Subject: Reducer for small robot joints

Hello,

We supply drive parts to builders of small robot arms, exoskeletons and legged robots. They build them into their own joints, with their own motor and brake. We need a flat strain wave reducer with a ratio of 100:1, 3,000 a year, at about 160 euros each.

It must give 4.8 N m at 2,000 rpm input, 10.5 N m at each start and stop, and survive 23 N m for a moment in a collision. The input may reach 8,500 rpm. Backlash at the output must stay under 20 arc seconds. The driven link has no bearing of its own, and tilts the reducer with up to 10 N m.

Joints are thin, so please stay within 58 mm diameter, 15 mm thickness and 150 g.

These faces are fixed:
- Motor shaft: 10 mm pilot, four M2.5 screws on a 16 mm circle. Its own bearings hold it lengthwise. It is hollow, and wires run through it to the link, so the middle must stay open.
- Fixed plate, on the motor side: flat, with a 38 mm register 1 mm deep. On a 34 mm circle it has eight M2 screws and four 2 mm dowels, each dowel midway between two screws that lie 45 degrees apart.
- Driven link, on the far side: eight M2.5 screws on a 47 mm circle.

The machines work indoors, and the reducer may reach 70 °C. The motor cover closes the input side and the link closes the back, but no grease may come out at the rim.

We understand that you turn, mill, grind, cut gears and form sheet metal, and have regular suppliers for heat treatment, castings, forgings, sintered and moulded parts, bearings, seals and fasteners.

Please tell us what you propose, and which figures still need a test.

Regards

# The design

**What the torque and the tilt ask for**

The collision sets the strength of every joint in the torque path. At the link's bolt circle, 23 N m is 23 / 0.0235 = 980 N; at the fixed plate's it is 23 / 0.017 = 1,350 N. Starts and stops at 10.5 N m recur all day, so they set the fatigue case. The tilt of 10 N m calls for a real output bearing inside the 15 mm.

Backlash sets the gear cutting. At the 14 mm pitch radius, 20 arc seconds is only 1.4 microns.

**A hat that reaches the link's bolts**

The flexspline can be a cup, a ring or a hat. A cup turns its floor inward, where the wires pass. Its bolts would sit inside a bore of about 27 mm: at 10 mm radius, 23 N m becomes 2,300 N, and a separate flange must still reach the 47 mm circle. A plain ring between two internal gears is flat, but its second mesh adds backlash of its own.

A hat turns its brim outward. The brim lies between housing and link, and the link's own bolts clamp it. The middle stays open. The stack is a 1.5 mm brim, an 11.4 mm housing and 2 mm of circular spline standing proud, 14.9 mm in all, with 0.1 mm left for tolerances. Of those 2 mm, one enters the plate's register and the other keeps the turning housing clear of the plate.

**One crossed row carries the link**

Two rows of 2 mm balls would take the tilt, but fill at least 4 mm of height, where one groove for crossed rollers takes 2.8 mm. One row of sixty 2 x 1.9 mm rollers, each turned a quarter from the last, takes radial, axial and tilting loads in a single track.

On the 39.5 mm roller circle, half the rollers resist the tilt. The worst one sees 10,000 / (15 x 19.75) = 34 N along the axis, or 48 N square to its flank. Over 1.29 mm of contact that gives √(48 x 113,000 / (π x 1.29)) ≈ 1,150 MPa, against about 4,000 MPa for hardened bearing steel.

A bought bearing would need a housing round it. The price and mass aims favour letting the housing be the outer ring and the part under the spline the inner one. Both are 100Cr6, turned from tube, hardened through and ground.

A split outer ring would make loading easy, but its preload would then change with the user's bolts. I keep the housing whole and feed the rollers through a 3.5 mm radial hole. A plug closes it, held by a 2 mm cross pin. Housing and plug are ground together, so the track has no step, and they stay a pair.

**Teeth, wave and taper**

The plate's M2 holes come in to 31.8 mm diameter and limit the gear from outside. I choose 200 teeth on a 28.16 mm pitch circle, module 0.14. The circular spline has 202, and two teeth lost per turn give 200 / 2 = 100:1. The cam lifts the flexspline by 0.14 mm on the long axis and lets it fall as much on the short one.

The teeth have a double arc form with fully rounded roots, so that over a third of them share the rated torque. The hat cones as it bends: 0.14 mm over the 10.4 mm from diaphragm to balls is 0.8 degrees. Ahead of the balls the spline's teeth therefore open out at 0.9 degrees.

The gaps are cut 1 micron wide of the teeth, about 15 arc seconds. Cutting alone does not hold that, so cams and gears are measured and matched in sets.

**A thin wall in hard steel**

The wave's bending stress grows with wall thickness, while torque shear falls with it. Tube and diaphragm are 0.13 mm, and the rim under the teeth is 0.24 mm. At 23 N m the tube's shear is 23,000 / (2π x 13.77² x 0.13) ≈ 149 MPa, of about 700 at yield.

The tooth roots are the critical place. With a 10 mm housing, and so 9 mm from diaphragm to balls, I estimate 400 MPa to and fro at 10.5 N m. 42CrMo4 at 30 HRC has a fatigue limit near 360 MPa and would not last, so it is quenched and tempered to 42 to 44 HRC, for about 500 MPa. That alone gives a factor of only 500 / 400 = 1.25, where 1.5 is usual. The housing is therefore 11.4 mm high, which lengthens the hat by 1.4 mm and brings the roots to 400 x 9 / 10.4 = 346 MPa at best, still to be tested.

The flexspline is turned from tube already hardened, because later hardening would distort so thin a wall. Our finest hob is module 0.3, so the teeth are cut with a form tool while the wall is thick. Their roots are then peened with 0.05 mm shot, fine enough for a root radius of 0.11 mm, and the bore is opened to 27.4 mm last. Only after that are the teeth measured for matching.

The circular spline is tempered 42CrMo4, turned, broached and shaved to its taper. Its front face is ground.

**The wave generator**

A stainless 420 cam carries a flexible ball bearing of 21.2 x 27.4 x 4 mm with 21 balls. The cam is hardened, and its oval is ground from the bore, so that both share one centre. At rated load the motor must give 4.8 / 100 = 0.048 N m plus losses; I expect about 0.07 N m.

The outer ring enters as an oval. Its lead-in starts at 13.59 mm radius on the long axis, inside the flexspline's 13.78 mm mouth, and springs the tube to shape.

**Holding torque at both flanges**

On the link side, eight M2.5 bolts clamp the brim. With friction of 0.15 each must pull 980 / 0.15 / 8 ≈ 820 N, which is 240 MPa in the thread. Class 8.8 bolts at 0.7 of yield give 0.7 x 640 x 3.39 ≈ 1,520 N. On the plate side, the four dowels can take all of it: 340 N each, or 108 MPa, where plain steel pins stand about 200. They end in the circular spline, so the torque need not pass through the inner ring.

**Keeping grease off the rim**

A 38 x 40 x 1.6 mm lip seal closes the gap between housing and inner ring. One O-ring lies under the circular spline and one between brim and housing, each squeezed about 20%. NBR, lithium grease and a polyamide ball cage stand at least 80 °C, so they suit 70 °C. The input side stays open, since the motor cover closes it. There are no cables; the user's wires pass through the hollow shaft.

Flexible bearing, rollers, seals, plug pin, screws and grease are bought. At 3,000 a year, special machines for them would not pay.

**Assembly and service**

1. The inner ring goes into the housing from behind, then the rollers through their hole, then plug and pin. Rollers are picked in 2 micron steps for preload; to change them, pin and plug are drawn again.
2. The lip seal follows from the front, then the circular spline with its O-ring and four M2 screws.
3. The flexspline comes from behind with its O-ring. The brim shuts the pin in, and two M2.5 screws hold it until the link is bolted on.
4. The wave generator is pressed together, then turned gently in from the front until it lies flush with the flexspline.

**Check against the brief**

- Ratio: met, 100:1 with the circular spline held.
- 4.8 N m rated: to be tested.
- 10.5 N m at start and stop: not met with the usual margin, and to be tested. This is the weakest spot; by my estimate the tooth roots see at best 346 of about 500 MPa to and fro, a factor of 500 / 346 = 1.44, and the mean stress takes much of the rest. It comes from so short a hat and stays open. If a root breaks, the link falls, and a brake on the motor shaft can't catch it. Please tell us whether the link needs a catch of its own. The roots are peened for this reason, but what that gives back has still to be worked out. Before release the peened roots must reach the usual factor of 1.5 with mean stress included and then pass the test; otherwise the hat must grow, and we must ask you for more than 15 mm.
- 23 N m for a moment: bolts and dowels hold by calculation, and the tube in shear; its buckling must be calculated too, and the teeth are to be tested.
- 8,500 rpm: to be tested, mainly for heat in the flexible bearing.
- Backlash under 20 arc seconds: 15 by the cut gap; to be tested on every unit.
- Tilt of 10 N m: met on contact stress, 1,150 of about 4,000 MPa, with room for preload; stiffness to be tested.
- Size: met, 52 of 58 mm diameter and 14.9 of 15 mm thick, if the tolerances add up to no more than 0.1 mm.
- Mass: met by estimate, 16,900 mm³ of steel x 0.00785 = about 133 g, of 150 g.
- Fixed faces and open middle: met in the hole circles of 16, 34 and 47 mm, the 38 mm register and the open 10 mm bore. The cam's face lies 0.2 mm below the spline's; please confirm that your shaft's flange reaches it.
- 70 °C and a dry rim: to be tested. The loading plug seals only by its close fit, the brim only by lying flat on the link, and the circular spline only by lying flat on the plate. Any that weeps needs a sealant.
- Price: not costed; the sum against your 160 euros is still due. The housing as bearing ring, tube stock and bought rolling parts serve it.

One trade-off and one open point remain. Matched gears and the paired plug cannot be replaced singly. Until the motor shaft is fitted, only the flexspline's spring keeps the wave generator in. It needs a transit cap, which isn't in the model yet.

design.py (build123d, millimetres) builds the pieces and their assembly, and ends with product, the parts list, where each made piece names the folder of its shop programs. Its other words: bodies: what moves as one, the first standing still; joins: how the copies of a body hold; joints: a tree, each at 0 in the pose drawn; flexible: thin and springy; couples: gears, screws, belts and cables; order: each copy with the way it comes from, and how far; show: about six seconds of the product at work; stands: false if it is held, hung or bolted down; mounted: what a wall, door or bench holds; hosted: borne by the machine named in part_of; bends: pressed aside as the other moves; part_of: the larger machine; in_place: wound, tied or threaded where it sits; yearly: how many are made in a year; spec: the ratings, loads, sizes and flows of such a product; turn: leaves its place by turning; tolerances: datums, sizes and fits that matter, by piece.

FILE: design.py
"""Flat strain wave reducer, size 11, 100:1, with a hat flexspline and a crossed roller output bearing.

The rings are built about Z, with z = 0 at the back of the brim and the input face on top.
"""
import math

from build123d import *


# Screw holes: thread, pitch, clearance
M2, M2_PITCH, M2_CLEAR = 2.0, 0.4, 2.2
M25, M25_PITCH, M25_CLEAR = 2.5, 0.45, 2.7
DOWEL_D = 2.0  # H7, for ISO 2338 pins
DRILL_POINT = 0.3  # height of a 118 degree point, per mm of diameter
EDGE = 0.2  # broken edges
LEAD_IN = 0.3
HOLE_EDGE = 0.1
PILOT_PLAY = 0.02  # on the diameter, off each spigot

# The stack along the axis
OUTSIDE_D = 52.0
BRIM_T = 1.5
HOUSING_T = 11.4  # as high as the 15 mm allow, for a long hat
SPLINE_PROUD = 2.0
SPLINE_T = 4.0
HOUSING_TOP = BRIM_T + HOUSING_T
TOP = HOUSING_TOP + SPLINE_PROUD
SPLINE_SEAT = TOP - SPLINE_T

# Gear: double arc teeth with fully rounded roots; over a third of them share the rated torque.
# Cam and gears are matched in sets, for a backlash under 20 arc seconds.
MODULE = 0.14
FLEX_TEETH = 200
SPLINE_TEETH = FLEX_TEETH + 2
RATIO = FLEX_TEETH / (SPLINE_TEETH - FLEX_TEETH)
WAVE = MODULE  # over the balls, the cam lifts the flexspline so far on its long axis, and lets it fall as far on the short one
FLEX_PITCH_D = 28.16
SPLINE_PITCH_D = FLEX_PITCH_D + 2 * WAVE
PRESSURE_ANGLE, FLANK_H = 12, 0.05  # the straight flank between pitch circle and root
ADDENDUM, FLEX_ARC_R, SPLINE_ARC_R = 0.09, 0.22, 0.2  # the arc between pitch circle and tip
FLEX_GAP, BACKLASH = 0.24, 0.001  # on the pitch circle
SPLINE_GAP = math.pi * FLEX_PITCH_D / FLEX_TEETH - FLEX_GAP + BACKLASH
FLEX_TIP_D = FLEX_PITCH_D + 2 * ADDENDUM
SPLINE_TIP_D = SPLINE_PITCH_D - 2 * ADDENDUM
GAP_OVERRUN = 0.02  # the cutter's form reaches so far past the tips
TOOTH_TAPER = 0.9  # degrees: ahead of the balls the spline's teeth open out with the coning flexspline

# Housing, the outer ring of the output bearing
HOUSING_BORE = 40.0  # H7, seats the lip seal in front and the brim's spigot behind
RACE_BORE = 39.6  # between the two seats
PILOT_DEPTH = 1.0
HOUSING_BOLT_CIRCLE = 47.0
HOUSING_BOLTS = 8  # and as many tapped holes between them
HOUSING_STEP = 180 / HOUSING_BOLTS
POCKET_W = 5.5  # for ISO 4762 M2.5 heads
POCKET_DEPTH = 2.7

# Crossed roller track
ROLLER_D, ROLLER_L, ROLLER_EDGE = 2.0, 1.9, 0.2
ROLLERS = 60
ROLLER_CIRCLE = 39.5
TRACK_Z = 4.7
VEE = ROLLER_D / math.sqrt(2)  # from the roller circle to where the flanks would meet
RELIEF_W, RELIEF_DEPTH = 0.5, 1.45  # grinding relief, from the roller circle

# Loading plug: pinned in the housing and ground with it, so that the raceway runs on without a step
PLUG_D = 3.5
PLUG_PLAY = 0.005  # its shank is ground to suit the hole
PLUG_SUNK = 0.2
PLUG_RELIEF_ANGLE = 60  # its grinding relief is a narrow vee, as wide as the housing's
PLUG_ANGLE = 180 + HOUSING_STEP / 2
PLUG_MOUTH_D, PLUG_HEAD_D = 5.0, 4.3  # a 90 degree cone leads it in, and stops its head with the pin's holes in line
PLUG_FLOAT = 0.05  # the pin alone locates it, and draws its head so far off the cone
PLUG_SLOT_W, PLUG_SLOT_DEPTH = 1.0, 0.3  # in line with the vee, to turn it by
PLUG_THREAD_DEPTH, PLUG_DRILL_DEPTH = 1.4, 2.2  # M2, to hold and to draw it by
PLUG_ROOT_R = ROLLER_CIRCLE / 2 + VEE - RELIEF_W / 2 + RELIEF_W / 2 / math.tan(math.radians(PLUG_RELIEF_ANGLE / 2))
PIN_R = 23.3
PIN_L, PIN_PROUD = 8.0, 1.0  # its free end is gripped to draw it, and clocks the brim
PIN_HOLE_DEPTH = 7.5
PIN_HOLE_STOCK = 0.03  # left in each piece; after hardening, the hole is reamed to H7 through housing and plug together
PIN_POCKET_D, PIN_POCKET_DEPTH = 2.1, 1.1  # in the brim

# Seals: the lip seal is pressed in to a shoulder, each O-ring is squeezed about 20%
SEAL_W, SEAL_Z, SEAL_TIGHT = 1.6, 7.0, 0.15
SEAL_LAND_D, SEAL_LAND_Z = 38.0, 6.7
SEAL_CASE, SEAL_LIP, SEAL_PINCH = 0.4, 0.25, 0.15
SEAT_LEAD, LAND_LEAD = (0.2, 0.5), (0.5, 1.4)  # lead-ins of about 20 degrees for its case and its lip: step, length
BRIM_ORING_D, BRIM_CORD = 41.5, 0.7
BRIM_GROOVE_W, BRIM_GROOVE_DEPTH = 1.0, 0.55
SPLINE_CORD = 0.5
GLAND_D, GLAND_DEPTH = 31.3, 0.4

# Inner ring of the output bearing
INNER_D, INNER_BORE, INNER_T = 39.0, 30.0, 8.2
INNER_Z = SPLINE_SEAT - INNER_T
INNER_THREAD_DEPTH, INNER_DRILL_DEPTH = 3.2, 3.9

# Circular spline
SPLINE_D = 38.0
SPLINE_BOLT_CIRCLE = 34.0
SPLINE_SCREWS = 4  # between two of them lie a bolt hole, a dowel hole and a bolt hole
SPLINE_HOLES = 4 * SPLINE_SCREWS
SPLINE_STEP = 360 / SPLINE_HOLES
SCREW_POCKET_W = 3.8
SCREW_POCKET_DEPTH = 1.5
SPIGOT_H = 1.5
SPLINE_MOUTH_D = 28.6  # a cone as long as the spigot leads the flexspline in

# Flexspline: its steel is quenched and tempered before it is cut, and the tooth roots are peened before the bore is opened, to last at the start and stop torque
FLEX_HRC = (42, 44)
FLEX_BORE = 27.4
FLEX_SUNK = 0.2  # below the spline's face, clear of the host's plate
FLEX_TOP = TOP - FLEX_SUNK
MOUTH_LEAD = (0.08, 0.3)  # 15 degree lead-in for the wave generator: step, length
TUBE_WALL = 0.13
DIAPHRAGM_T = 0.13
BRIM_SPIGOT_H = 0.8
BRIM_RECESS_D = 39.0
KNEE_R, RECESS_R = 0.8, 0.4
TOOTH_W, TOOTH_RUNOUT = 3.6, 0.6
BRIM_POCKET_W, BRIM_POCKET_DEPTH = 4.2, 0.9
BRIM_SCREWS = 2
DIAPHRAGM_Z = BRIM_T + BRIM_SPIGOT_H

# Wave generator
CAM_D = 21.2  # mean of the oval
CAM_TIGHT = 0.02  # press fit, ground from the bore; it takes up the flexible bearing's play
CAM_BORE = 10.0  # H7, the pilot of the motor shaft
CAM_BOLT_CIRCLE = 16.0
CAM_BOLTS = 4  # and as many tapped holes between them
SHOULDER_D, SHOULDER_T = 22.0, 0.6
CAM_RELIEF_D = 20.6  # grinding relief at the shoulder
BEARING_W = 4.0
RING_T = 0.45
RING_LEAD = (0.25, 0.7)  # 20 degree lead-in on the outer ring, which springs the flexspline oval: step, length
BALL_D, BALLS = 2.5, 21
BALL_CIRCLE = (CAM_D + FLEX_BORE) / 2
GROOVE_D = 2.56
CAGE_T, CAGE_H, CAGE_SUNK, CAGE_POCKET_D = 1.2, 2.4, 0.1, 2.6
GREASE_T, GREASE_ROUND = 3.6, 0.4
BEARING_Z = FLEX_TOP - BEARING_W
BALL_Z = BEARING_Z + BEARING_W / 2
TAPER_RISE = (TOP - BALL_Z) * math.tan(math.radians(TOOTH_TAPER))

# Screws: thread, length, head diameter and height, span of the cross recess
SPLINE_SCREW = (M2, 5.0, 3.5, 1.4, 2.2)
BRIM_SCREW = (M25, 4.0, 3.8, 0.8, 2.2)

CAM_CLOCK = 73.3
HOUSING_CLOCK = CAM_CLOCK + 12.5 * 360 / FLEX_TEETH
SPLINE_CLOCK = CAM_CLOCK - 3.5 * 360 / SPLINE_TEETH
SCREW_TURNS = (53, 13, 73, 58)


def polar(radius, degrees):
    return radius * math.cos(math.radians(degrees)), radius * math.sin(math.radians(degrees))


def gap_line(width, arc_r, height):
    """The flanks and root of a tooth gap: x = 0 is the pitch circle, the root lies toward +X, and the arcs end at x = -height."""
    slope = math.radians(PRESSURE_ANGLE)
    tip_slope = math.asin(math.sin(slope) + height / arc_r)
    tip = (-height, width / 2 + arc_r * (math.cos(slope) - math.cos(tip_slope)))
    foot = (FLANK_H, width / 2 - FLANK_H * math.tan(slope))
    with BuildLine(mode=Mode.PRIVATE) as gap:
        for side in (1, -1):
            flank = Line((0, side * width / 2), (foot[0], side * foot[1]))
            TangentArc(flank @ 0, (tip[0], side * tip[1]), tangent=-(flank % 0))
        TangentArc(flank @ 1, foot, tangent=flank % 1)
    return gap.wire()


def gap_face(width, arc_r):
    line = gap_line(width, arc_r, ADDENDUM + GAP_OVERRUN)
    return Face(line.close())


def oval(diameter):
    """Half axes of a ring of that mean diameter on the cam."""
    return diameter / 2 + WAVE, diameter / 2 - WAVE


def vee_groove(side):
    """Section (r, z) of a raceway with its relief; side is 1 for the outer and -1 for the inner."""
    half = [(0, VEE), (VEE - RELIEF_W / 2, RELIEF_W / 2), (RELIEF_DEPTH, RELIEF_W / 2)]
    return [(ROLLER_CIRCLE / 2 + side * r, z) for r, z in half + [(r, -z) for r, z in reversed(half)]]


def lead_in(radius, z, lead, side):
    """The corner (r, z) that a lead-in takes off at the front; side is 1 in a bore and -1 outside."""
    step, length = lead
    return [(radius, z - length), (radius + side * step, z), (radius, z)][::side]


def on_face(z, rear=False):
    """A face to drill from: the input side, or the back."""
    return Plane((0, 0, z), x_dir=(1, 0, 0), z_dir=(0, 0, -1 if rear else 1))


def at_radius(vertices, radius):
    """The corners of a section at that radius, from the back to the front."""
    return vertices.filter_by(lambda v: abs(v.X - radius) < 1e-6).sort_by(Axis.Y)


def head_pockets(z, circle, count, width, depth, start=0.0):
    """Pockets for screw heads, open to the rim, with broken edges."""
    with BuildPart(mode=Mode.PRIVATE) as pockets:
        for edge, amount, taper in ((0, depth, 0), (HOLE_EDGE, HOLE_EDGE, 45)):
            with BuildSketch(on_face(z)) as outline:
                with PolarLocations((circle + width) / 2, count, start):
                    SlotCenterToCenter(width, width + 2 * edge)
            extrude(outline.sketch, amount=-amount, taper=taper)
    return pockets.part


def make_housing():
    with BuildPart() as housing:
        with BuildSketch(Plane.XZ) as section:
            with Locations((HOUSING_BORE / 2, BRIM_T)):
                Rectangle((OUTSIDE_D - HOUSING_BORE) / 2, HOUSING_T, align=Align.MIN)
            chamfer(at_radius(section.vertices(), OUTSIDE_D / 2), EDGE)
            chamfer(at_radius(section.vertices(), HOUSING_BORE / 2)[0], LEAD_IN)
            Polygon(*lead_in(HOUSING_BORE / 2, HOUSING_TOP, SEAT_LEAD, 1), align=None, mode=Mode.SUBTRACT)
            with Locations((RACE_BORE / 2, BRIM_T + PILOT_DEPTH)):
                Rectangle((HOUSING_BORE - RACE_BORE) / 2, SEAL_Z - BRIM_T - PILOT_DEPTH, align=Align.MIN)
            with Locations((0, TRACK_Z)):
                Polygon(*vee_groove(1)[::-1], align=None, mode=Mode.SUBTRACT)
            with Locations(((BRIM_ORING_D + BRIM_CORD) / 2, BRIM_T)):
                Rectangle(BRIM_GROOVE_W, 2 * BRIM_GROOVE_DEPTH, mode=Mode.SUBTRACT)
        revolve(axis=Axis.Z)
        # Bolt holes in their head pockets, and tapped holes between them
        add(head_pockets(HOUSING_TOP, HOUSING_BOLT_CIRCLE, HOUSING_BOLTS, POCKET_W, POCKET_DEPTH, HOUSING_STEP), mode=Mode.SUBTRACT)
        with Locations(on_face(HOUSING_TOP - POCKET_DEPTH)):
            with PolarLocations(HOUSING_BOLT_CIRCLE / 2, HOUSING_BOLTS, HOUSING_STEP):
                CounterSinkHole(M25_CLEAR / 2, M25_CLEAR / 2 + HOLE_EDGE, counter_sink_angle=90)
        with Locations(on_face(HOUSING_TOP)):
            with PolarLocations(HOUSING_BOLT_CIRCLE / 2, HOUSING_BOLTS):
                CounterSinkHole(M25 / 2, M25 / 2 + EDGE, counter_sink_angle=90)
        with Locations(on_face(BRIM_T, rear=True)):
            with PolarLocations(HOUSING_BOLT_CIRCLE / 2, HOUSING_BOLTS):
                CounterSinkHole(M25 / 2, M25 / 2 + HOLE_EDGE, counter_sink_angle=90)
        # Loading hole for the rollers, and the hole of the plug's pin
        with Locations(Plane((*polar(OUTSIDE_D / 2, PLUG_ANGLE), TRACK_Z), z_dir=(*polar(1, PLUG_ANGLE), 0))):
            CounterSinkHole(PLUG_D / 2, PLUG_MOUTH_D / 2, OUTSIDE_D / 2, counter_sink_angle=90)
        with Locations(Pos(polar(PIN_R, PLUG_ANGLE)) * on_face(BRIM_T, rear=True).location):
            CounterSinkHole(DOWEL_D / 2, DOWEL_D / 2 + EDGE, PIN_HOLE_DEPTH, counter_sink_angle=90)
    return housing.part


def make_loading_plug():
    """Along X, with its origin on the housing's axis in the plane of the track. Its nose is part of the outer raceway."""
    nose, end, shank_r = RACE_BORE / 2, OUTSIDE_D / 2 - PLUG_SUNK, (PLUG_D - PLUG_PLAY) / 2
    apex = (OUTSIDE_D - PLUG_MOUTH_D) / 2 + PLUG_FLOAT
    with BuildPart() as plug:
        # Shank and cone head
        with BuildSketch():
            Polygon(
                (nose, 0), (end, 0), (end, PLUG_HEAD_D / 2), (apex + PLUG_HEAD_D / 2, PLUG_HEAD_D / 2), (apex + shank_r, shank_r),
                (nose + EDGE, shank_r), (nose, shank_r - EDGE), align=None,
            )
        revolve(axis=Axis.X)
        # The raceway and its relief, curved about the housing's axis
        with BuildSketch(Plane.XZ):
            front_edge, front_foot, *_, back_foot, back_edge = vee_groove(1)
            Polygon(back_edge, back_foot, (PLUG_ROOT_R, 0), front_foot, front_edge, align=None)
        revolve(axis=Axis.Z, mode=Mode.SUBTRACT)
        # Slot, drawing thread and pin hole
        with BuildSketch(Plane.YZ.offset(end)):
            Rectangle(PLUG_MOUTH_D, PLUG_SLOT_W)
        extrude(amount=-PLUG_SLOT_DEPTH, mode=Mode.SUBTRACT)
        with Locations(Plane.YZ.offset(end)):
            Hole(M2 / 2, PLUG_THREAD_DEPTH)
            Hole((M2 - M2_PITCH) / 2, PLUG_DRILL_DEPTH)
        with Locations((PIN_R, 0)):
            Hole(DOWEL_D / 2)
    return plug.part


def make_inner_ring():
    # Carries the circular spline in the housing
    tap_drill = M2 - M2_PITCH
    with BuildPart() as ring:
        with BuildSketch(Plane.XZ) as section:
            with Locations((INNER_BORE / 2, INNER_Z)):
                Rectangle((SEAL_LAND_D - INNER_BORE) / 2, INNER_T, align=Align.MIN)
                Rectangle((INNER_D - INNER_BORE) / 2, SEAL_LAND_Z - INNER_Z, align=Align.MIN)
            chamfer(section.vertices().group_by(Axis.Y)[0], EDGE)
            chamfer(at_radius(section.vertices(), INNER_D / 2)[-1], EDGE)
            Polygon(*lead_in(SEAL_LAND_D / 2, SPLINE_SEAT, LAND_LEAD, -1), align=None, mode=Mode.SUBTRACT)
            with Locations((0, SPLINE_SEAT - GLAND_DEPTH)):
                Rectangle(GLAND_D / 2, GLAND_DEPTH, align=Align.MIN, mode=Mode.SUBTRACT)
            with Locations((0, TRACK_Z)):
                Polygon(*vee_groove(-1), align=None, mode=Mode.SUBTRACT)
        revolve(axis=Axis.Z)
        # An M2 thread under each hole of the spline, blind, so that no grease creeps out; the host's dowels end in the spline
        with Locations(on_face(SPLINE_SEAT)):
            with PolarLocations(SPLINE_BOLT_CIRCLE / 2, SPLINE_HOLES):
                Hole(M2 / 2, INNER_THREAD_DEPTH)
                Hole(tap_drill / 2, INNER_DRILL_DEPTH)
    return ring.part


def make_circular_spline():
    back_z, spigot_r, tip_r = SPLINE_SEAT - SPIGOT_H, (INNER_BORE - PILOT_PLAY) / 2, SPLINE_TIP_D / 2
    with BuildPart() as spline:
        with BuildSketch(Plane.XZ) as section:
            Polygon(
                (SPLINE_MOUTH_D / 2, back_z), (spigot_r, back_z), (spigot_r, SPLINE_SEAT), (SPLINE_D / 2, SPLINE_SEAT), (SPLINE_D / 2, TOP),
                (tip_r + TAPER_RISE, TOP), (tip_r, BALL_Z), (tip_r, SPLINE_SEAT), align=None,
            )
            chamfer(at_radius(section.vertices(), SPLINE_D / 2), HOLE_EDGE)
            chamfer(at_radius(section.vertices(), spigot_r)[0], LEAD_IN)
        revolve(axis=Axis.Z)
        # Screw holes in their head pockets, and between them the host's bolt and dowel holes
        add(head_pockets(TOP, SPLINE_BOLT_CIRCLE, SPLINE_SCREWS, SCREW_POCKET_W, SCREW_POCKET_DEPTH), mode=Mode.SUBTRACT)
        with Locations(on_face(TOP)):
            for step, diameter in enumerate((M2_CLEAR, M2_CLEAR, DOWEL_D, M2_CLEAR)):
                with PolarLocations(SPLINE_BOLT_CIRCLE / 2, SPLINE_SCREWS, step * SPLINE_STEP):
                    CounterSinkHole(diameter / 2, diameter / 2 + HOLE_EDGE, counter_sink_angle=90)
        # Inner teeth: each gap runs straight up to the balls, and slants outward from there
        gap = Pos(SPLINE_PITCH_D / 2, 0, BALL_Z) * gap_face(SPLINE_GAP, SPLINE_ARC_R)
        slant = Vector(TAPER_RISE, 0, TOP - BALL_Z)
        with BuildPart(mode=Mode.PRIVATE) as cutter:
            extrude(gap, amount=BALL_Z - back_z, dir=(0, 0, -1))
            extrude(gap, amount=slant.length, dir=slant.normalized())
        with PolarLocations(0, SPLINE_TEETH):
            add(cutter.part, mode=Mode.SUBTRACT)
    return spline.part


def make_flexspline():
    """A short hat: its toothed end flexes, and its brim carries the torque to the housing."""
    bore_r, tube_r, spigot_r = FLEX_BORE / 2, FLEX_BORE / 2 + TUBE_WALL, (HOUSING_BORE - PILOT_PLAY) / 2
    band_z, back_z = FLEX_TOP - TOOTH_W, DIAPHRAGM_Z - DIAPHRAGM_T
    with BuildPart() as flexspline:
        # Tooth band and tube, and behind them diaphragm, spigot and brim
        with BuildSketch(Plane.XZ) as section:
            Polygon(
                (bore_r, back_z), (BRIM_RECESS_D / 2, back_z), (BRIM_RECESS_D / 2, 0), (OUTSIDE_D / 2, 0), (OUTSIDE_D / 2, BRIM_T),
                (spigot_r, BRIM_T), (spigot_r, DIAPHRAGM_Z), (tube_r, DIAPHRAGM_Z), (tube_r, band_z - TOOTH_RUNOUT),
                (FLEX_TIP_D / 2, band_z), (FLEX_TIP_D / 2, FLEX_TOP), (bore_r, FLEX_TOP), align=None,
            )
            fillet(at_radius(section.vertices(), tube_r)[0], KNEE_R)
            fillet(at_radius(section.vertices(), bore_r)[0], KNEE_R + DIAPHRAGM_T)
            fillet(at_radius(section.vertices(), BRIM_RECESS_D / 2)[-1], RECESS_R)
            chamfer(at_radius(section.vertices(), BRIM_RECESS_D / 2)[0], EDGE)
            chamfer(at_radius(section.vertices(), OUTSIDE_D / 2), EDGE)
            chamfer(at_radius(section.vertices(), spigot_r)[-1], HOLE_EDGE)
            chamfer(at_radius(section.vertices(), FLEX_TIP_D / 2)[-1], HOLE_EDGE)
            Polygon(*lead_in(bore_r, FLEX_TOP, MOUTH_LEAD, 1), align=None, mode=Mode.SUBTRACT)
        revolve(axis=Axis.Z)
        with Locations(on_face(BRIM_T)):
            with PolarLocations(HOUSING_BOLT_CIRCLE / 2, 2 * HOUSING_BOLTS):
                Hole(M25_CLEAR / 2)
            # Blind pocket that takes the end of the plug's pin and shuts it in
            with Locations(polar(PIN_R, PLUG_ANGLE)):
                Hole(PIN_POCKET_D / 2, PIN_POCKET_DEPTH)
        # Pockets that sink the two brim screws
        with BuildSketch():
            with PolarLocations((HOUSING_BOLT_CIRCLE + BRIM_POCKET_W) / 2, BRIM_SCREWS):
                SlotCenterToCenter(BRIM_POCKET_W, BRIM_POCKET_W)
        extrude(amount=BRIM_POCKET_DEPTH, mode=Mode.SUBTRACT)
        # Outer teeth, which run out on the taper behind the band
        gap = gap_face(FLEX_GAP, FLEX_ARC_R)
        with BuildSketch(on_face(FLEX_TOP)):
            with PolarLocations(FLEX_PITCH_D / 2, FLEX_TEETH, 180 / FLEX_TEETH):
                add(gap, rotation=180)
        extrude(amount=-(TOOTH_W + TOOTH_RUNOUT), mode=Mode.SUBTRACT)
    return flexspline.part


def make_cam():
    """The long axis is X; z = 0 is the bearing's shoulder."""
    with BuildPart() as cam:
        with BuildSketch(Plane.XY.offset(RELIEF_W)):
            Ellipse(*oval(CAM_D + CAM_TIGHT))
        extrude(amount=BEARING_W - RELIEF_W)
        chamfer(cam.edges().group_by(Axis.Z)[-1], LEAD_IN)
        # Grinding relief and shoulder behind the bearing
        with BuildSketch():
            Circle(CAM_RELIEF_D / 2)
        extrude(amount=RELIEF_W)
        with BuildSketch():
            Circle(SHOULDER_D / 2)
        extrude(amount=-SHOULDER_T)
        # Bore, and tapped and plain holes in turn for the motor shaft's flange
        with Locations(on_face(BEARING_W)):
            CounterSinkHole(CAM_BORE / 2, CAM_BORE / 2 + EDGE, counter_sink_angle=90)
            with PolarLocations(CAM_BOLT_CIRCLE / 2, CAM_BOLTS):
                CounterSinkHole(M25 / 2, M25 / 2 + HOLE_EDGE, counter_sink_angle=90)
            with PolarLocations(CAM_BOLT_CIRCLE / 2, CAM_BOLTS, 180 / CAM_BOLTS):
                CounterSinkHole(M25_CLEAR / 2, M25_CLEAR / 2 + HOLE_EDGE, counter_sink_angle=90)
        with Locations(on_face(-SHOULDER_T, rear=True)):
            CounterSinkHole(CAM_BORE / 2, CAM_BORE / 2 + EDGE, counter_sink_angle=90)
    return cam.part


def ball_places():
    long, short = oval(BALL_CIRCLE)
    return [Pos(polar(long, k * 360 / BALLS)[0], polar(short, k * 360 / BALLS)[1], BEARING_W / 2) for k in range(BALLS)]


def bearing_ring(bore, side, lead):
    """A ring of the flexible bearing as it sits on the cam; its groove is on the outside (1) or the inside (-1)."""
    groove_circle = BALL_CIRCLE + side * (GROOVE_D - BALL_D)
    with BuildPart() as ring:
        with BuildSketch():
            Ellipse(*oval(bore + 2 * RING_T))
            Ellipse(*oval(bore), mode=Mode.SUBTRACT)
        extrude(amount=BEARING_W)
        # The edges of its seat: broken in front, with a lead-in behind
        seat = 0 if side > 0 else -1
        chamfer(ring.edges().group_by(Axis.Z)[-1].sort_by(SortBy.LENGTH)[seat], HOLE_EDGE)
        back = ring.faces().sort_by(Axis.Z)[0]
        chamfer(back.edges().sort_by(SortBy.LENGTH)[seat], *lead, reference=back)
        for start in (0, 180):
            with BuildLine(Plane.XY.offset(BEARING_W / 2)) as track:
                EllipticalCenterArc((0, 0), *oval(groove_circle), start_angle=start, arc_size=180)
            with BuildSketch(Plane(track.line @ 0, x_dir=(0, 0, 1), z_dir=track.line % 0)):
                Circle(GROOVE_D / 2)
            sweep(path=track.line, mode=Mode.SUBTRACT)
    return ring.part


def make_wave_bearing_inner_ring():
    return bearing_ring(CAM_D, 1, (HOLE_EDGE, HOLE_EDGE))


def make_wave_bearing_outer_ring():
    return bearing_ring(FLEX_BORE - 2 * RING_T, -1, RING_LEAD)


def make_wave_bearing_ball():
    with BuildPart() as ball:
        Sphere(BALL_D / 2)
    return ball.part


def make_wave_bearing_cage():
    # Polyamide crown, snapped over the balls from behind
    with BuildPart() as cage:
        with BuildSketch(Plane.XY.offset(CAGE_SUNK)):
            Ellipse(*oval(BALL_CIRCLE + CAGE_T))
            Ellipse(*oval(BALL_CIRCLE - CAGE_T), mode=Mode.SUBTRACT)
        extrude(amount=CAGE_H)
        with Locations(*ball_places()):
            Sphere(CAGE_POCKET_D / 2, mode=Mode.SUBTRACT)
    return cage.part


def make_grease():
    """Packed round the balls and the cage, up to the front of the flexible bearing."""
    with BuildPart() as grease:
        with BuildSketch(Plane.XY.offset(BEARING_W)):
            Ellipse(*oval(FLEX_BORE - 2 * RING_T))
            Ellipse(*oval(CAM_D + 2 * RING_T), mode=Mode.SUBTRACT)
        extrude(amount=-GREASE_T)
        fillet(grease.edges().group_by(Axis.Z)[-1], GREASE_ROUND)
        with BuildSketch(Plane.XY.offset(CAGE_SUNK)):
            Ellipse(*oval(BALL_CIRCLE + CAGE_T))
            Ellipse(*oval(BALL_CIRCLE - CAGE_T), mode=Mode.SUBTRACT)
        extrude(amount=CAGE_H, mode=Mode.SUBTRACT)
        with Locations(*ball_places()):
            Sphere(BALL_D / 2, mode=Mode.SUBTRACT)
    return grease.part


def make_roller():
    with BuildPart() as roller:
        Cylinder(ROLLER_D / 2, ROLLER_L)
        chamfer(roller.edges().filter_by(GeomType.CIRCLE), ROLLER_EDGE)
    return roller.part


def make_plug_pin():
    with BuildPart() as pin:
        Cylinder(DOWEL_D / 2, PIN_L, align=(Align.CENTER, Align.CENTER, Align.MIN))
        chamfer(pin.edges().filter_by(GeomType.CIRCLE), EDGE)
    return pin.part


def make_lip_seal():
    rim_r, case_r, lip_r = (HOUSING_BORE + SEAL_TIGHT) / 2, HOUSING_BORE / 2 - SEAL_CASE, SEAL_LAND_D / 2 - SEAL_PINCH
    with BuildPart() as seal:
        with BuildSketch(Plane.XZ):
            Polygon(
                (case_r, 0), (rim_r - HOLE_EDGE, 0), (rim_r, LEAD_IN), (rim_r, SEAL_W), (case_r - SEAL_LIP, SEAL_W), (lip_r, 2 * SEAL_LIP),
                (lip_r + SEAL_LIP, SEAL_LIP), (case_r - SEAL_PINCH, SEAL_W - SEAL_CASE), (case_r, SEAL_W - SEAL_CASE), align=None,
            )
        revolve(axis=Axis.Z)
    return seal.part


def o_ring(bore, cord):
    with BuildPart() as ring:
        Torus((bore + cord) / 2, cord / 2)
    return ring.part


def make_spline_o_ring():
    return o_ring(INNER_BORE, SPLINE_CORD)


def make_brim_o_ring():
    return o_ring(BRIM_ORING_D, BRIM_CORD)


def pan_head_screw(thread, length, head_d, head_h, recess):
    with BuildPart() as screw:
        Cylinder(head_d / 2, head_h, align=(Align.CENTER, Align.CENTER, Align.MIN))
        fillet(screw.edges().group_by(Axis.Z)[-1], 0.45 * head_h)
        Cylinder(thread / 2, length, align=(Align.CENTER, Align.CENTER, Align.MAX))
        chamfer(screw.edges().group_by(Axis.Z)[0], thread / 10)
        # Cross recess
        for plane in (Plane.XZ, Plane.YZ):
            with BuildSketch(plane):
                with Locations((0, head_h)):
                    Polygon((-recess / 2, 0), (-recess / 6, -recess / 2), (recess / 6, -recess / 2), (recess / 2, 0), align=None)
            extrude(amount=recess / 8, both=True, mode=Mode.SUBTRACT)
        with Locations((0, 0, head_h)):
            Cone(recess / 7, recess / 3, recess / 2, align=(Align.CENTER, Align.CENTER, Align.MAX), mode=Mode.SUBTRACT)
    return screw.part


def make_spline_screw():
    return pan_head_screw(*SPLINE_SCREW)


def make_brim_screw():
    return pan_head_screw(*BRIM_SCREW)


UNIT = Pos(0, 0, OUTSIDE_D / 2) * Rot(90, 0, 0)
ON_HOUSING = UNIT * Rot(0, 0, HOUSING_CLOCK)
ON_SPLINE = UNIT * Rot(0, 0, SPLINE_CLOCK)
ON_CAM = UNIT * Rot(0, 0, CAM_CLOCK) * Pos(0, 0, BEARING_Z)
AT_PLUG = ON_HOUSING * Rot(0, 0, PLUG_ANGLE)

if __name__ == "__main__":
    roller, ball = make_roller(), make_wave_bearing_ball()
    spline_screw, brim_screw = make_spline_screw(), make_brim_screw()
    roller_places = [AT_PLUG * Rot(0, 0, k * 360 / ROLLERS) * Pos(ROLLER_CIRCLE / 2, 0, TRACK_Z) * Rot(0, 45 if k % 2 else -45, 0) for k in range(ROLLERS)]
    spline_screw_places = [ON_SPLINE * place * Pos(0, 0, TOP - SCREW_POCKET_DEPTH) * Rot(0, 0, turn) for place, turn in zip(PolarLocations(SPLINE_BOLT_CIRCLE / 2, SPLINE_SCREWS), SCREW_TURNS)]
    brim_screw_places = [ON_HOUSING * place * Pos(0, 0, BRIM_POCKET_DEPTH) * Rot(180, 0, 0) for place in PolarLocations(HOUSING_BOLT_CIRCLE / 2, BRIM_SCREWS)]
    assembly = Compound(children=[
        ON_SPLINE * make_circular_spline(),  # Circular spline-1
        ON_SPLINE * make_inner_ring(),  # Inner ring-1
        ON_SPLINE * Pos(0, 0, SPLINE_SEAT - GLAND_DEPTH / 2) * make_spline_o_ring(),  # Spline O-ring-1
        *[place * spline_screw for place in spline_screw_places],  # Spline screw
        ON_HOUSING * make_housing(),  # Housing-1
        *[place * roller for place in roller_places],  # Roller
        AT_PLUG * Pos(0, 0, TRACK_Z) * make_loading_plug(),  # Loading plug-1
        AT_PLUG * Pos(PIN_R, 0, BRIM_T - PIN_PROUD) * make_plug_pin(),  # Plug pin-1
        ON_HOUSING * Pos(0, 0, SEAL_Z) * make_lip_seal(),  # Lip seal-1
        ON_HOUSING * Pos(0, 0, BRIM_T + BRIM_GROOVE_DEPTH / 2) * make_brim_o_ring(),  # Brim O-ring-1
        ON_HOUSING * make_flexspline(),  # Flexspline-1
        *[place * brim_screw for place in brim_screw_places],  # Brim screw
        ON_CAM * make_cam(),  # Cam-1
        ON_CAM * make_wave_bearing_inner_ring(),  # Wave bearing inner ring-1
        *[ON_CAM * place * ball for place in ball_places()],  # Wave bearing ball
        ON_CAM * make_wave_bearing_cage(),  # Wave bearing cage-1
        ON_CAM * make_wave_bearing_outer_ring(),  # Wave bearing outer ring-1
        ON_CAM * make_grease(),  # Grease-1
    ])

CENTRE = [0, 0, OUTSIDE_D / 2]
FRONT, BACK = [0, -1, 0], [0, 1, 0]
PLUG_WAY = [polar(1, HOUSING_CLOCK + PLUG_ANGLE)[0], 0, polar(1, HOUSING_CLOCK + PLUG_ANGLE)[1]]
WAVE_BEARING = f"flexible ball bearing for strain wave gears {CAM_D} x {FLEX_BORE} x {BEARING_W:g}"


def copies(name, count):
    return [f"{name}-{k + 1}" for k in range(count)]


def shank_thread(screw, pitch):
    return {"male": True, "d": screw[0], "pitch": pitch, "from": [0, 0, 0], "to": [0, 0, -screw[1]]}


BEARING_COPIES = ["Wave bearing inner ring-1", *copies("Wave bearing ball", BALLS), "Wave bearing cage-1", "Wave bearing outer ring-1"]

product = {
    "name": "Flat strain wave reducer, size 11, 100:1",
    "yearly": 3000,
    "pieces": {
        "Housing": {"folder": "housing", "material": "bearing steel 100Cr6", "finish": "blackened steel"},
        "Loading plug": {"folder": "loading_plug", "material": "bearing steel 100Cr6", "finish": "blackened steel"},
        "Inner ring": {"folder": "inner_ring", "material": "bearing steel 100Cr6", "finish": "blackened steel"},
        "Circular spline": {"folder": "circular_spline", "material": "alloy steel 42CrMo4", "finish": "steel"},
        "Flexspline": {"folder": "flexspline", "material": "alloy steel 42CrMo4", "finish": "steel", "flexible": True},
        "Cam": {"folder": "cam", "material": "stainless steel 420", "finish": "stainless steel"},
        # Rollers are picked by size, in steps of 2 microns, to set the output bearing's preload
        "Roller": {"bought": f"bearing roller {ROLLER_D:g} x {ROLLER_L}, grade G2", "material": "bearing steel 100Cr6", "finish": "steel"},
        "Wave bearing inner ring": {"bought": WAVE_BEARING, "material": "bearing steel 100Cr6", "finish": "steel"},
        "Wave bearing outer ring": {"bought": WAVE_BEARING, "material": "bearing steel 100Cr6", "finish": "steel", "flexible": True},
        "Wave bearing ball": {"bought": WAVE_BEARING, "material": "bearing steel 100Cr6", "finish": "steel"},
        "Wave bearing cage": {"bought": WAVE_BEARING, "material": "PA6", "finish": "ivory plastic"},
        "Grease": {"bought": "lithium grease for strain wave gears, NLGI 2", "material": "lithium grease", "finish": "#f2e400 plastic", "grams": 0.3},
        "Lip seal": {"bought": f"lip seal {SEAL_LAND_D:g} x {HOUSING_BORE:g} x {SEAL_W}, NBR on a steel case", "material": "rubber NBR", "finish": "black rubber"},
        "Spline O-ring": {"bought": f"ORING {INNER_BORE:g}x{SPLINE_CORD}", "material": "rubber NBR"},
        "Brim O-ring": {"bought": f"ORING {BRIM_ORING_D}x{BRIM_CORD}", "material": "rubber NBR"},
        # A light drive fit, m6 in H7, shut in its blind hole by the brim
        "Plug pin": {"bought": f"ISO2338 {DOWEL_D:g}x{PIN_L:g}"},
        "Spline screw": {"bought": "GB/T 823 M2x5 small pan head screw, cross recess, with threadlocker patch", "material": "steel", "finish": "blackened steel", "threads": [shank_thread(SPLINE_SCREW, M2_PITCH)]},
        "Brim screw": {"bought": "JCIS 10-70 M2.5x4 low pan head screw, cross recess, with threadlocker patch", "material": "steel", "finish": "blackened steel", "threads": [shank_thread(BRIM_SCREW, M25_PITCH)]},
    },
    "bodies": {
        "spline": ["Circular spline-1", "Inner ring-1", "Spline O-ring-1", *copies("Spline screw", SPLINE_SCREWS)],
        "output": ["Housing-1", *copies("Roller", ROLLERS), "Loading plug-1", "Plug pin-1", "Lip seal-1", "Brim O-ring-1", "Flexspline-1", *copies("Brim screw", BRIM_SCREWS)],
        "wave generator": ["Cam-1", *BEARING_COPIES, "Grease-1"],
    },
    "tolerances": {"together": [["Housing", "Loading plug"]]},
    "joins": [["Wave bearing inner ring-1", "Cam-1", "press"], ["Lip seal-1", "Housing-1", "press"]],
    # Sold without motor, brake, encoder or wiring. The host's motor shaft carries the cam, at 2,000 rpm rated and 8,500 at most.
    # Until it is fitted, only the flexspline's spring keeps the wave generator in.
    # The output gives 4.8 N m rated, 10.5 at start and stop and 23 for a moment; the host's bolts carry this, eight in each flange.
    "joints": [
        {"name": "input", "type": "hinge", "on": "spline", "moves": "wave generator", "at": CENTRE, "axis": FRONT, "hosted": True},
        {"name": "output", "type": "hinge", "on": "spline", "moves": "output", "at": CENTRE, "axis": FRONT},
    ],
    # With the circular spline held, the flexspline falls back 2 teeth of its 200 at each turn of the cam.
    # With the housing held instead, the circular spline follows the cam at 101:1.
    # The cam touches the flexspline only through the flexible bearing, and the teeth that mesh are those of the two splines
    "couples": [{"follows": "output", "drive": "input", "ratio": -1 / RATIO, "between": ["Flexspline-1", "Cam-1"]}],
    # The outer ring bends the flexspline, which lifts its teeth past the spline's
    "bends": [["Flexspline-1", "Wave bearing outer ring-1"], ["Flexspline-1", "Circular spline-1"]],
    "order": [
        {"put": ["Housing-1"]},
        {"put": ["Inner ring-1"], "from": BACK, "travel": 12},
        # Each roller goes through the loading hole and is pushed round the track
        *[{"put": [f"Roller-{k + 1}"], "turn": {"at": CENTRE, "axis": FRONT, "angle": -k * 360 / ROLLERS}, "from": PLUG_WAY, "travel": 10} for k in range(ROLLERS - 1, 0, -1)],
        {"put": ["Roller-1"], "from": PLUG_WAY, "travel": 10},
        {"put": ["Loading plug-1"], "from": PLUG_WAY, "travel": 10},
        {"put": ["Plug pin-1"], "from": BACK, "travel": 10},
        # The rollers now centre the inner ring, whose long lead-in spreads the greased lip
        {"put": ["Lip seal-1"], "from": FRONT, "travel": 8},
        {"put": ["Spline O-ring-1"], "from": FRONT, "travel": 6},
        {"put": ["Circular spline-1"], "from": FRONT, "travel": 8},
        {"put": copies("Spline screw", SPLINE_SCREWS), "from": FRONT, "travel": 10},
        {"put": ["Brim O-ring-1"], "from": BACK, "travel": 5},
        {"put": ["Flexspline-1"], "from": BACK, "travel": 16},
        {"put": copies("Brim screw", BRIM_SCREWS), "from": BACK, "travel": 10},
        {"group": "wave generator", "steps": [{"put": ["Cam-1"]}, {"put": BEARING_COPIES, "from": FRONT, "travel": 8}]},
        # It is turned gently as it goes in, until the pusher's collar meets the spline's face and it lies flush with the flexspline
        {"put": ["@wave generator"], "from": FRONT, "travel": 10},
        {"put": ["Grease-1"], "in_place": "poured"},  # dosed through a needle
    ],
    "show": [{"move": {"input": 360}, "seconds": 2}, {"move": {"input": 180 * RATIO}, "seconds": 4, "steady": True}],
    "stands": False,
    "mounted": ["Circular spline-1"],
    "part_of": "robot joint",
    "spec": {
        "size": [OUTSIDE_D, TOP, OUTSIDE_D],
        "grams": 133,
        "mates": [["Housing-1", f"PCD {HOUSING_BOLT_CIRCLE:g}"], ["Circular spline-1", f"PCD {SPLINE_BOLT_CIRCLE:g}"], ["Cam-1", f"PCD {CAM_BOLT_CIRCLE:g}"]],
        "loads": [{"joint": "output", "newton_metres": 23}],
        "work": [{"drive": "input", "by": "motor", "out": "output", "travel": 360 / RATIO, "newtons": 4800, "rated": 70}],  # the host's motor
    },
}
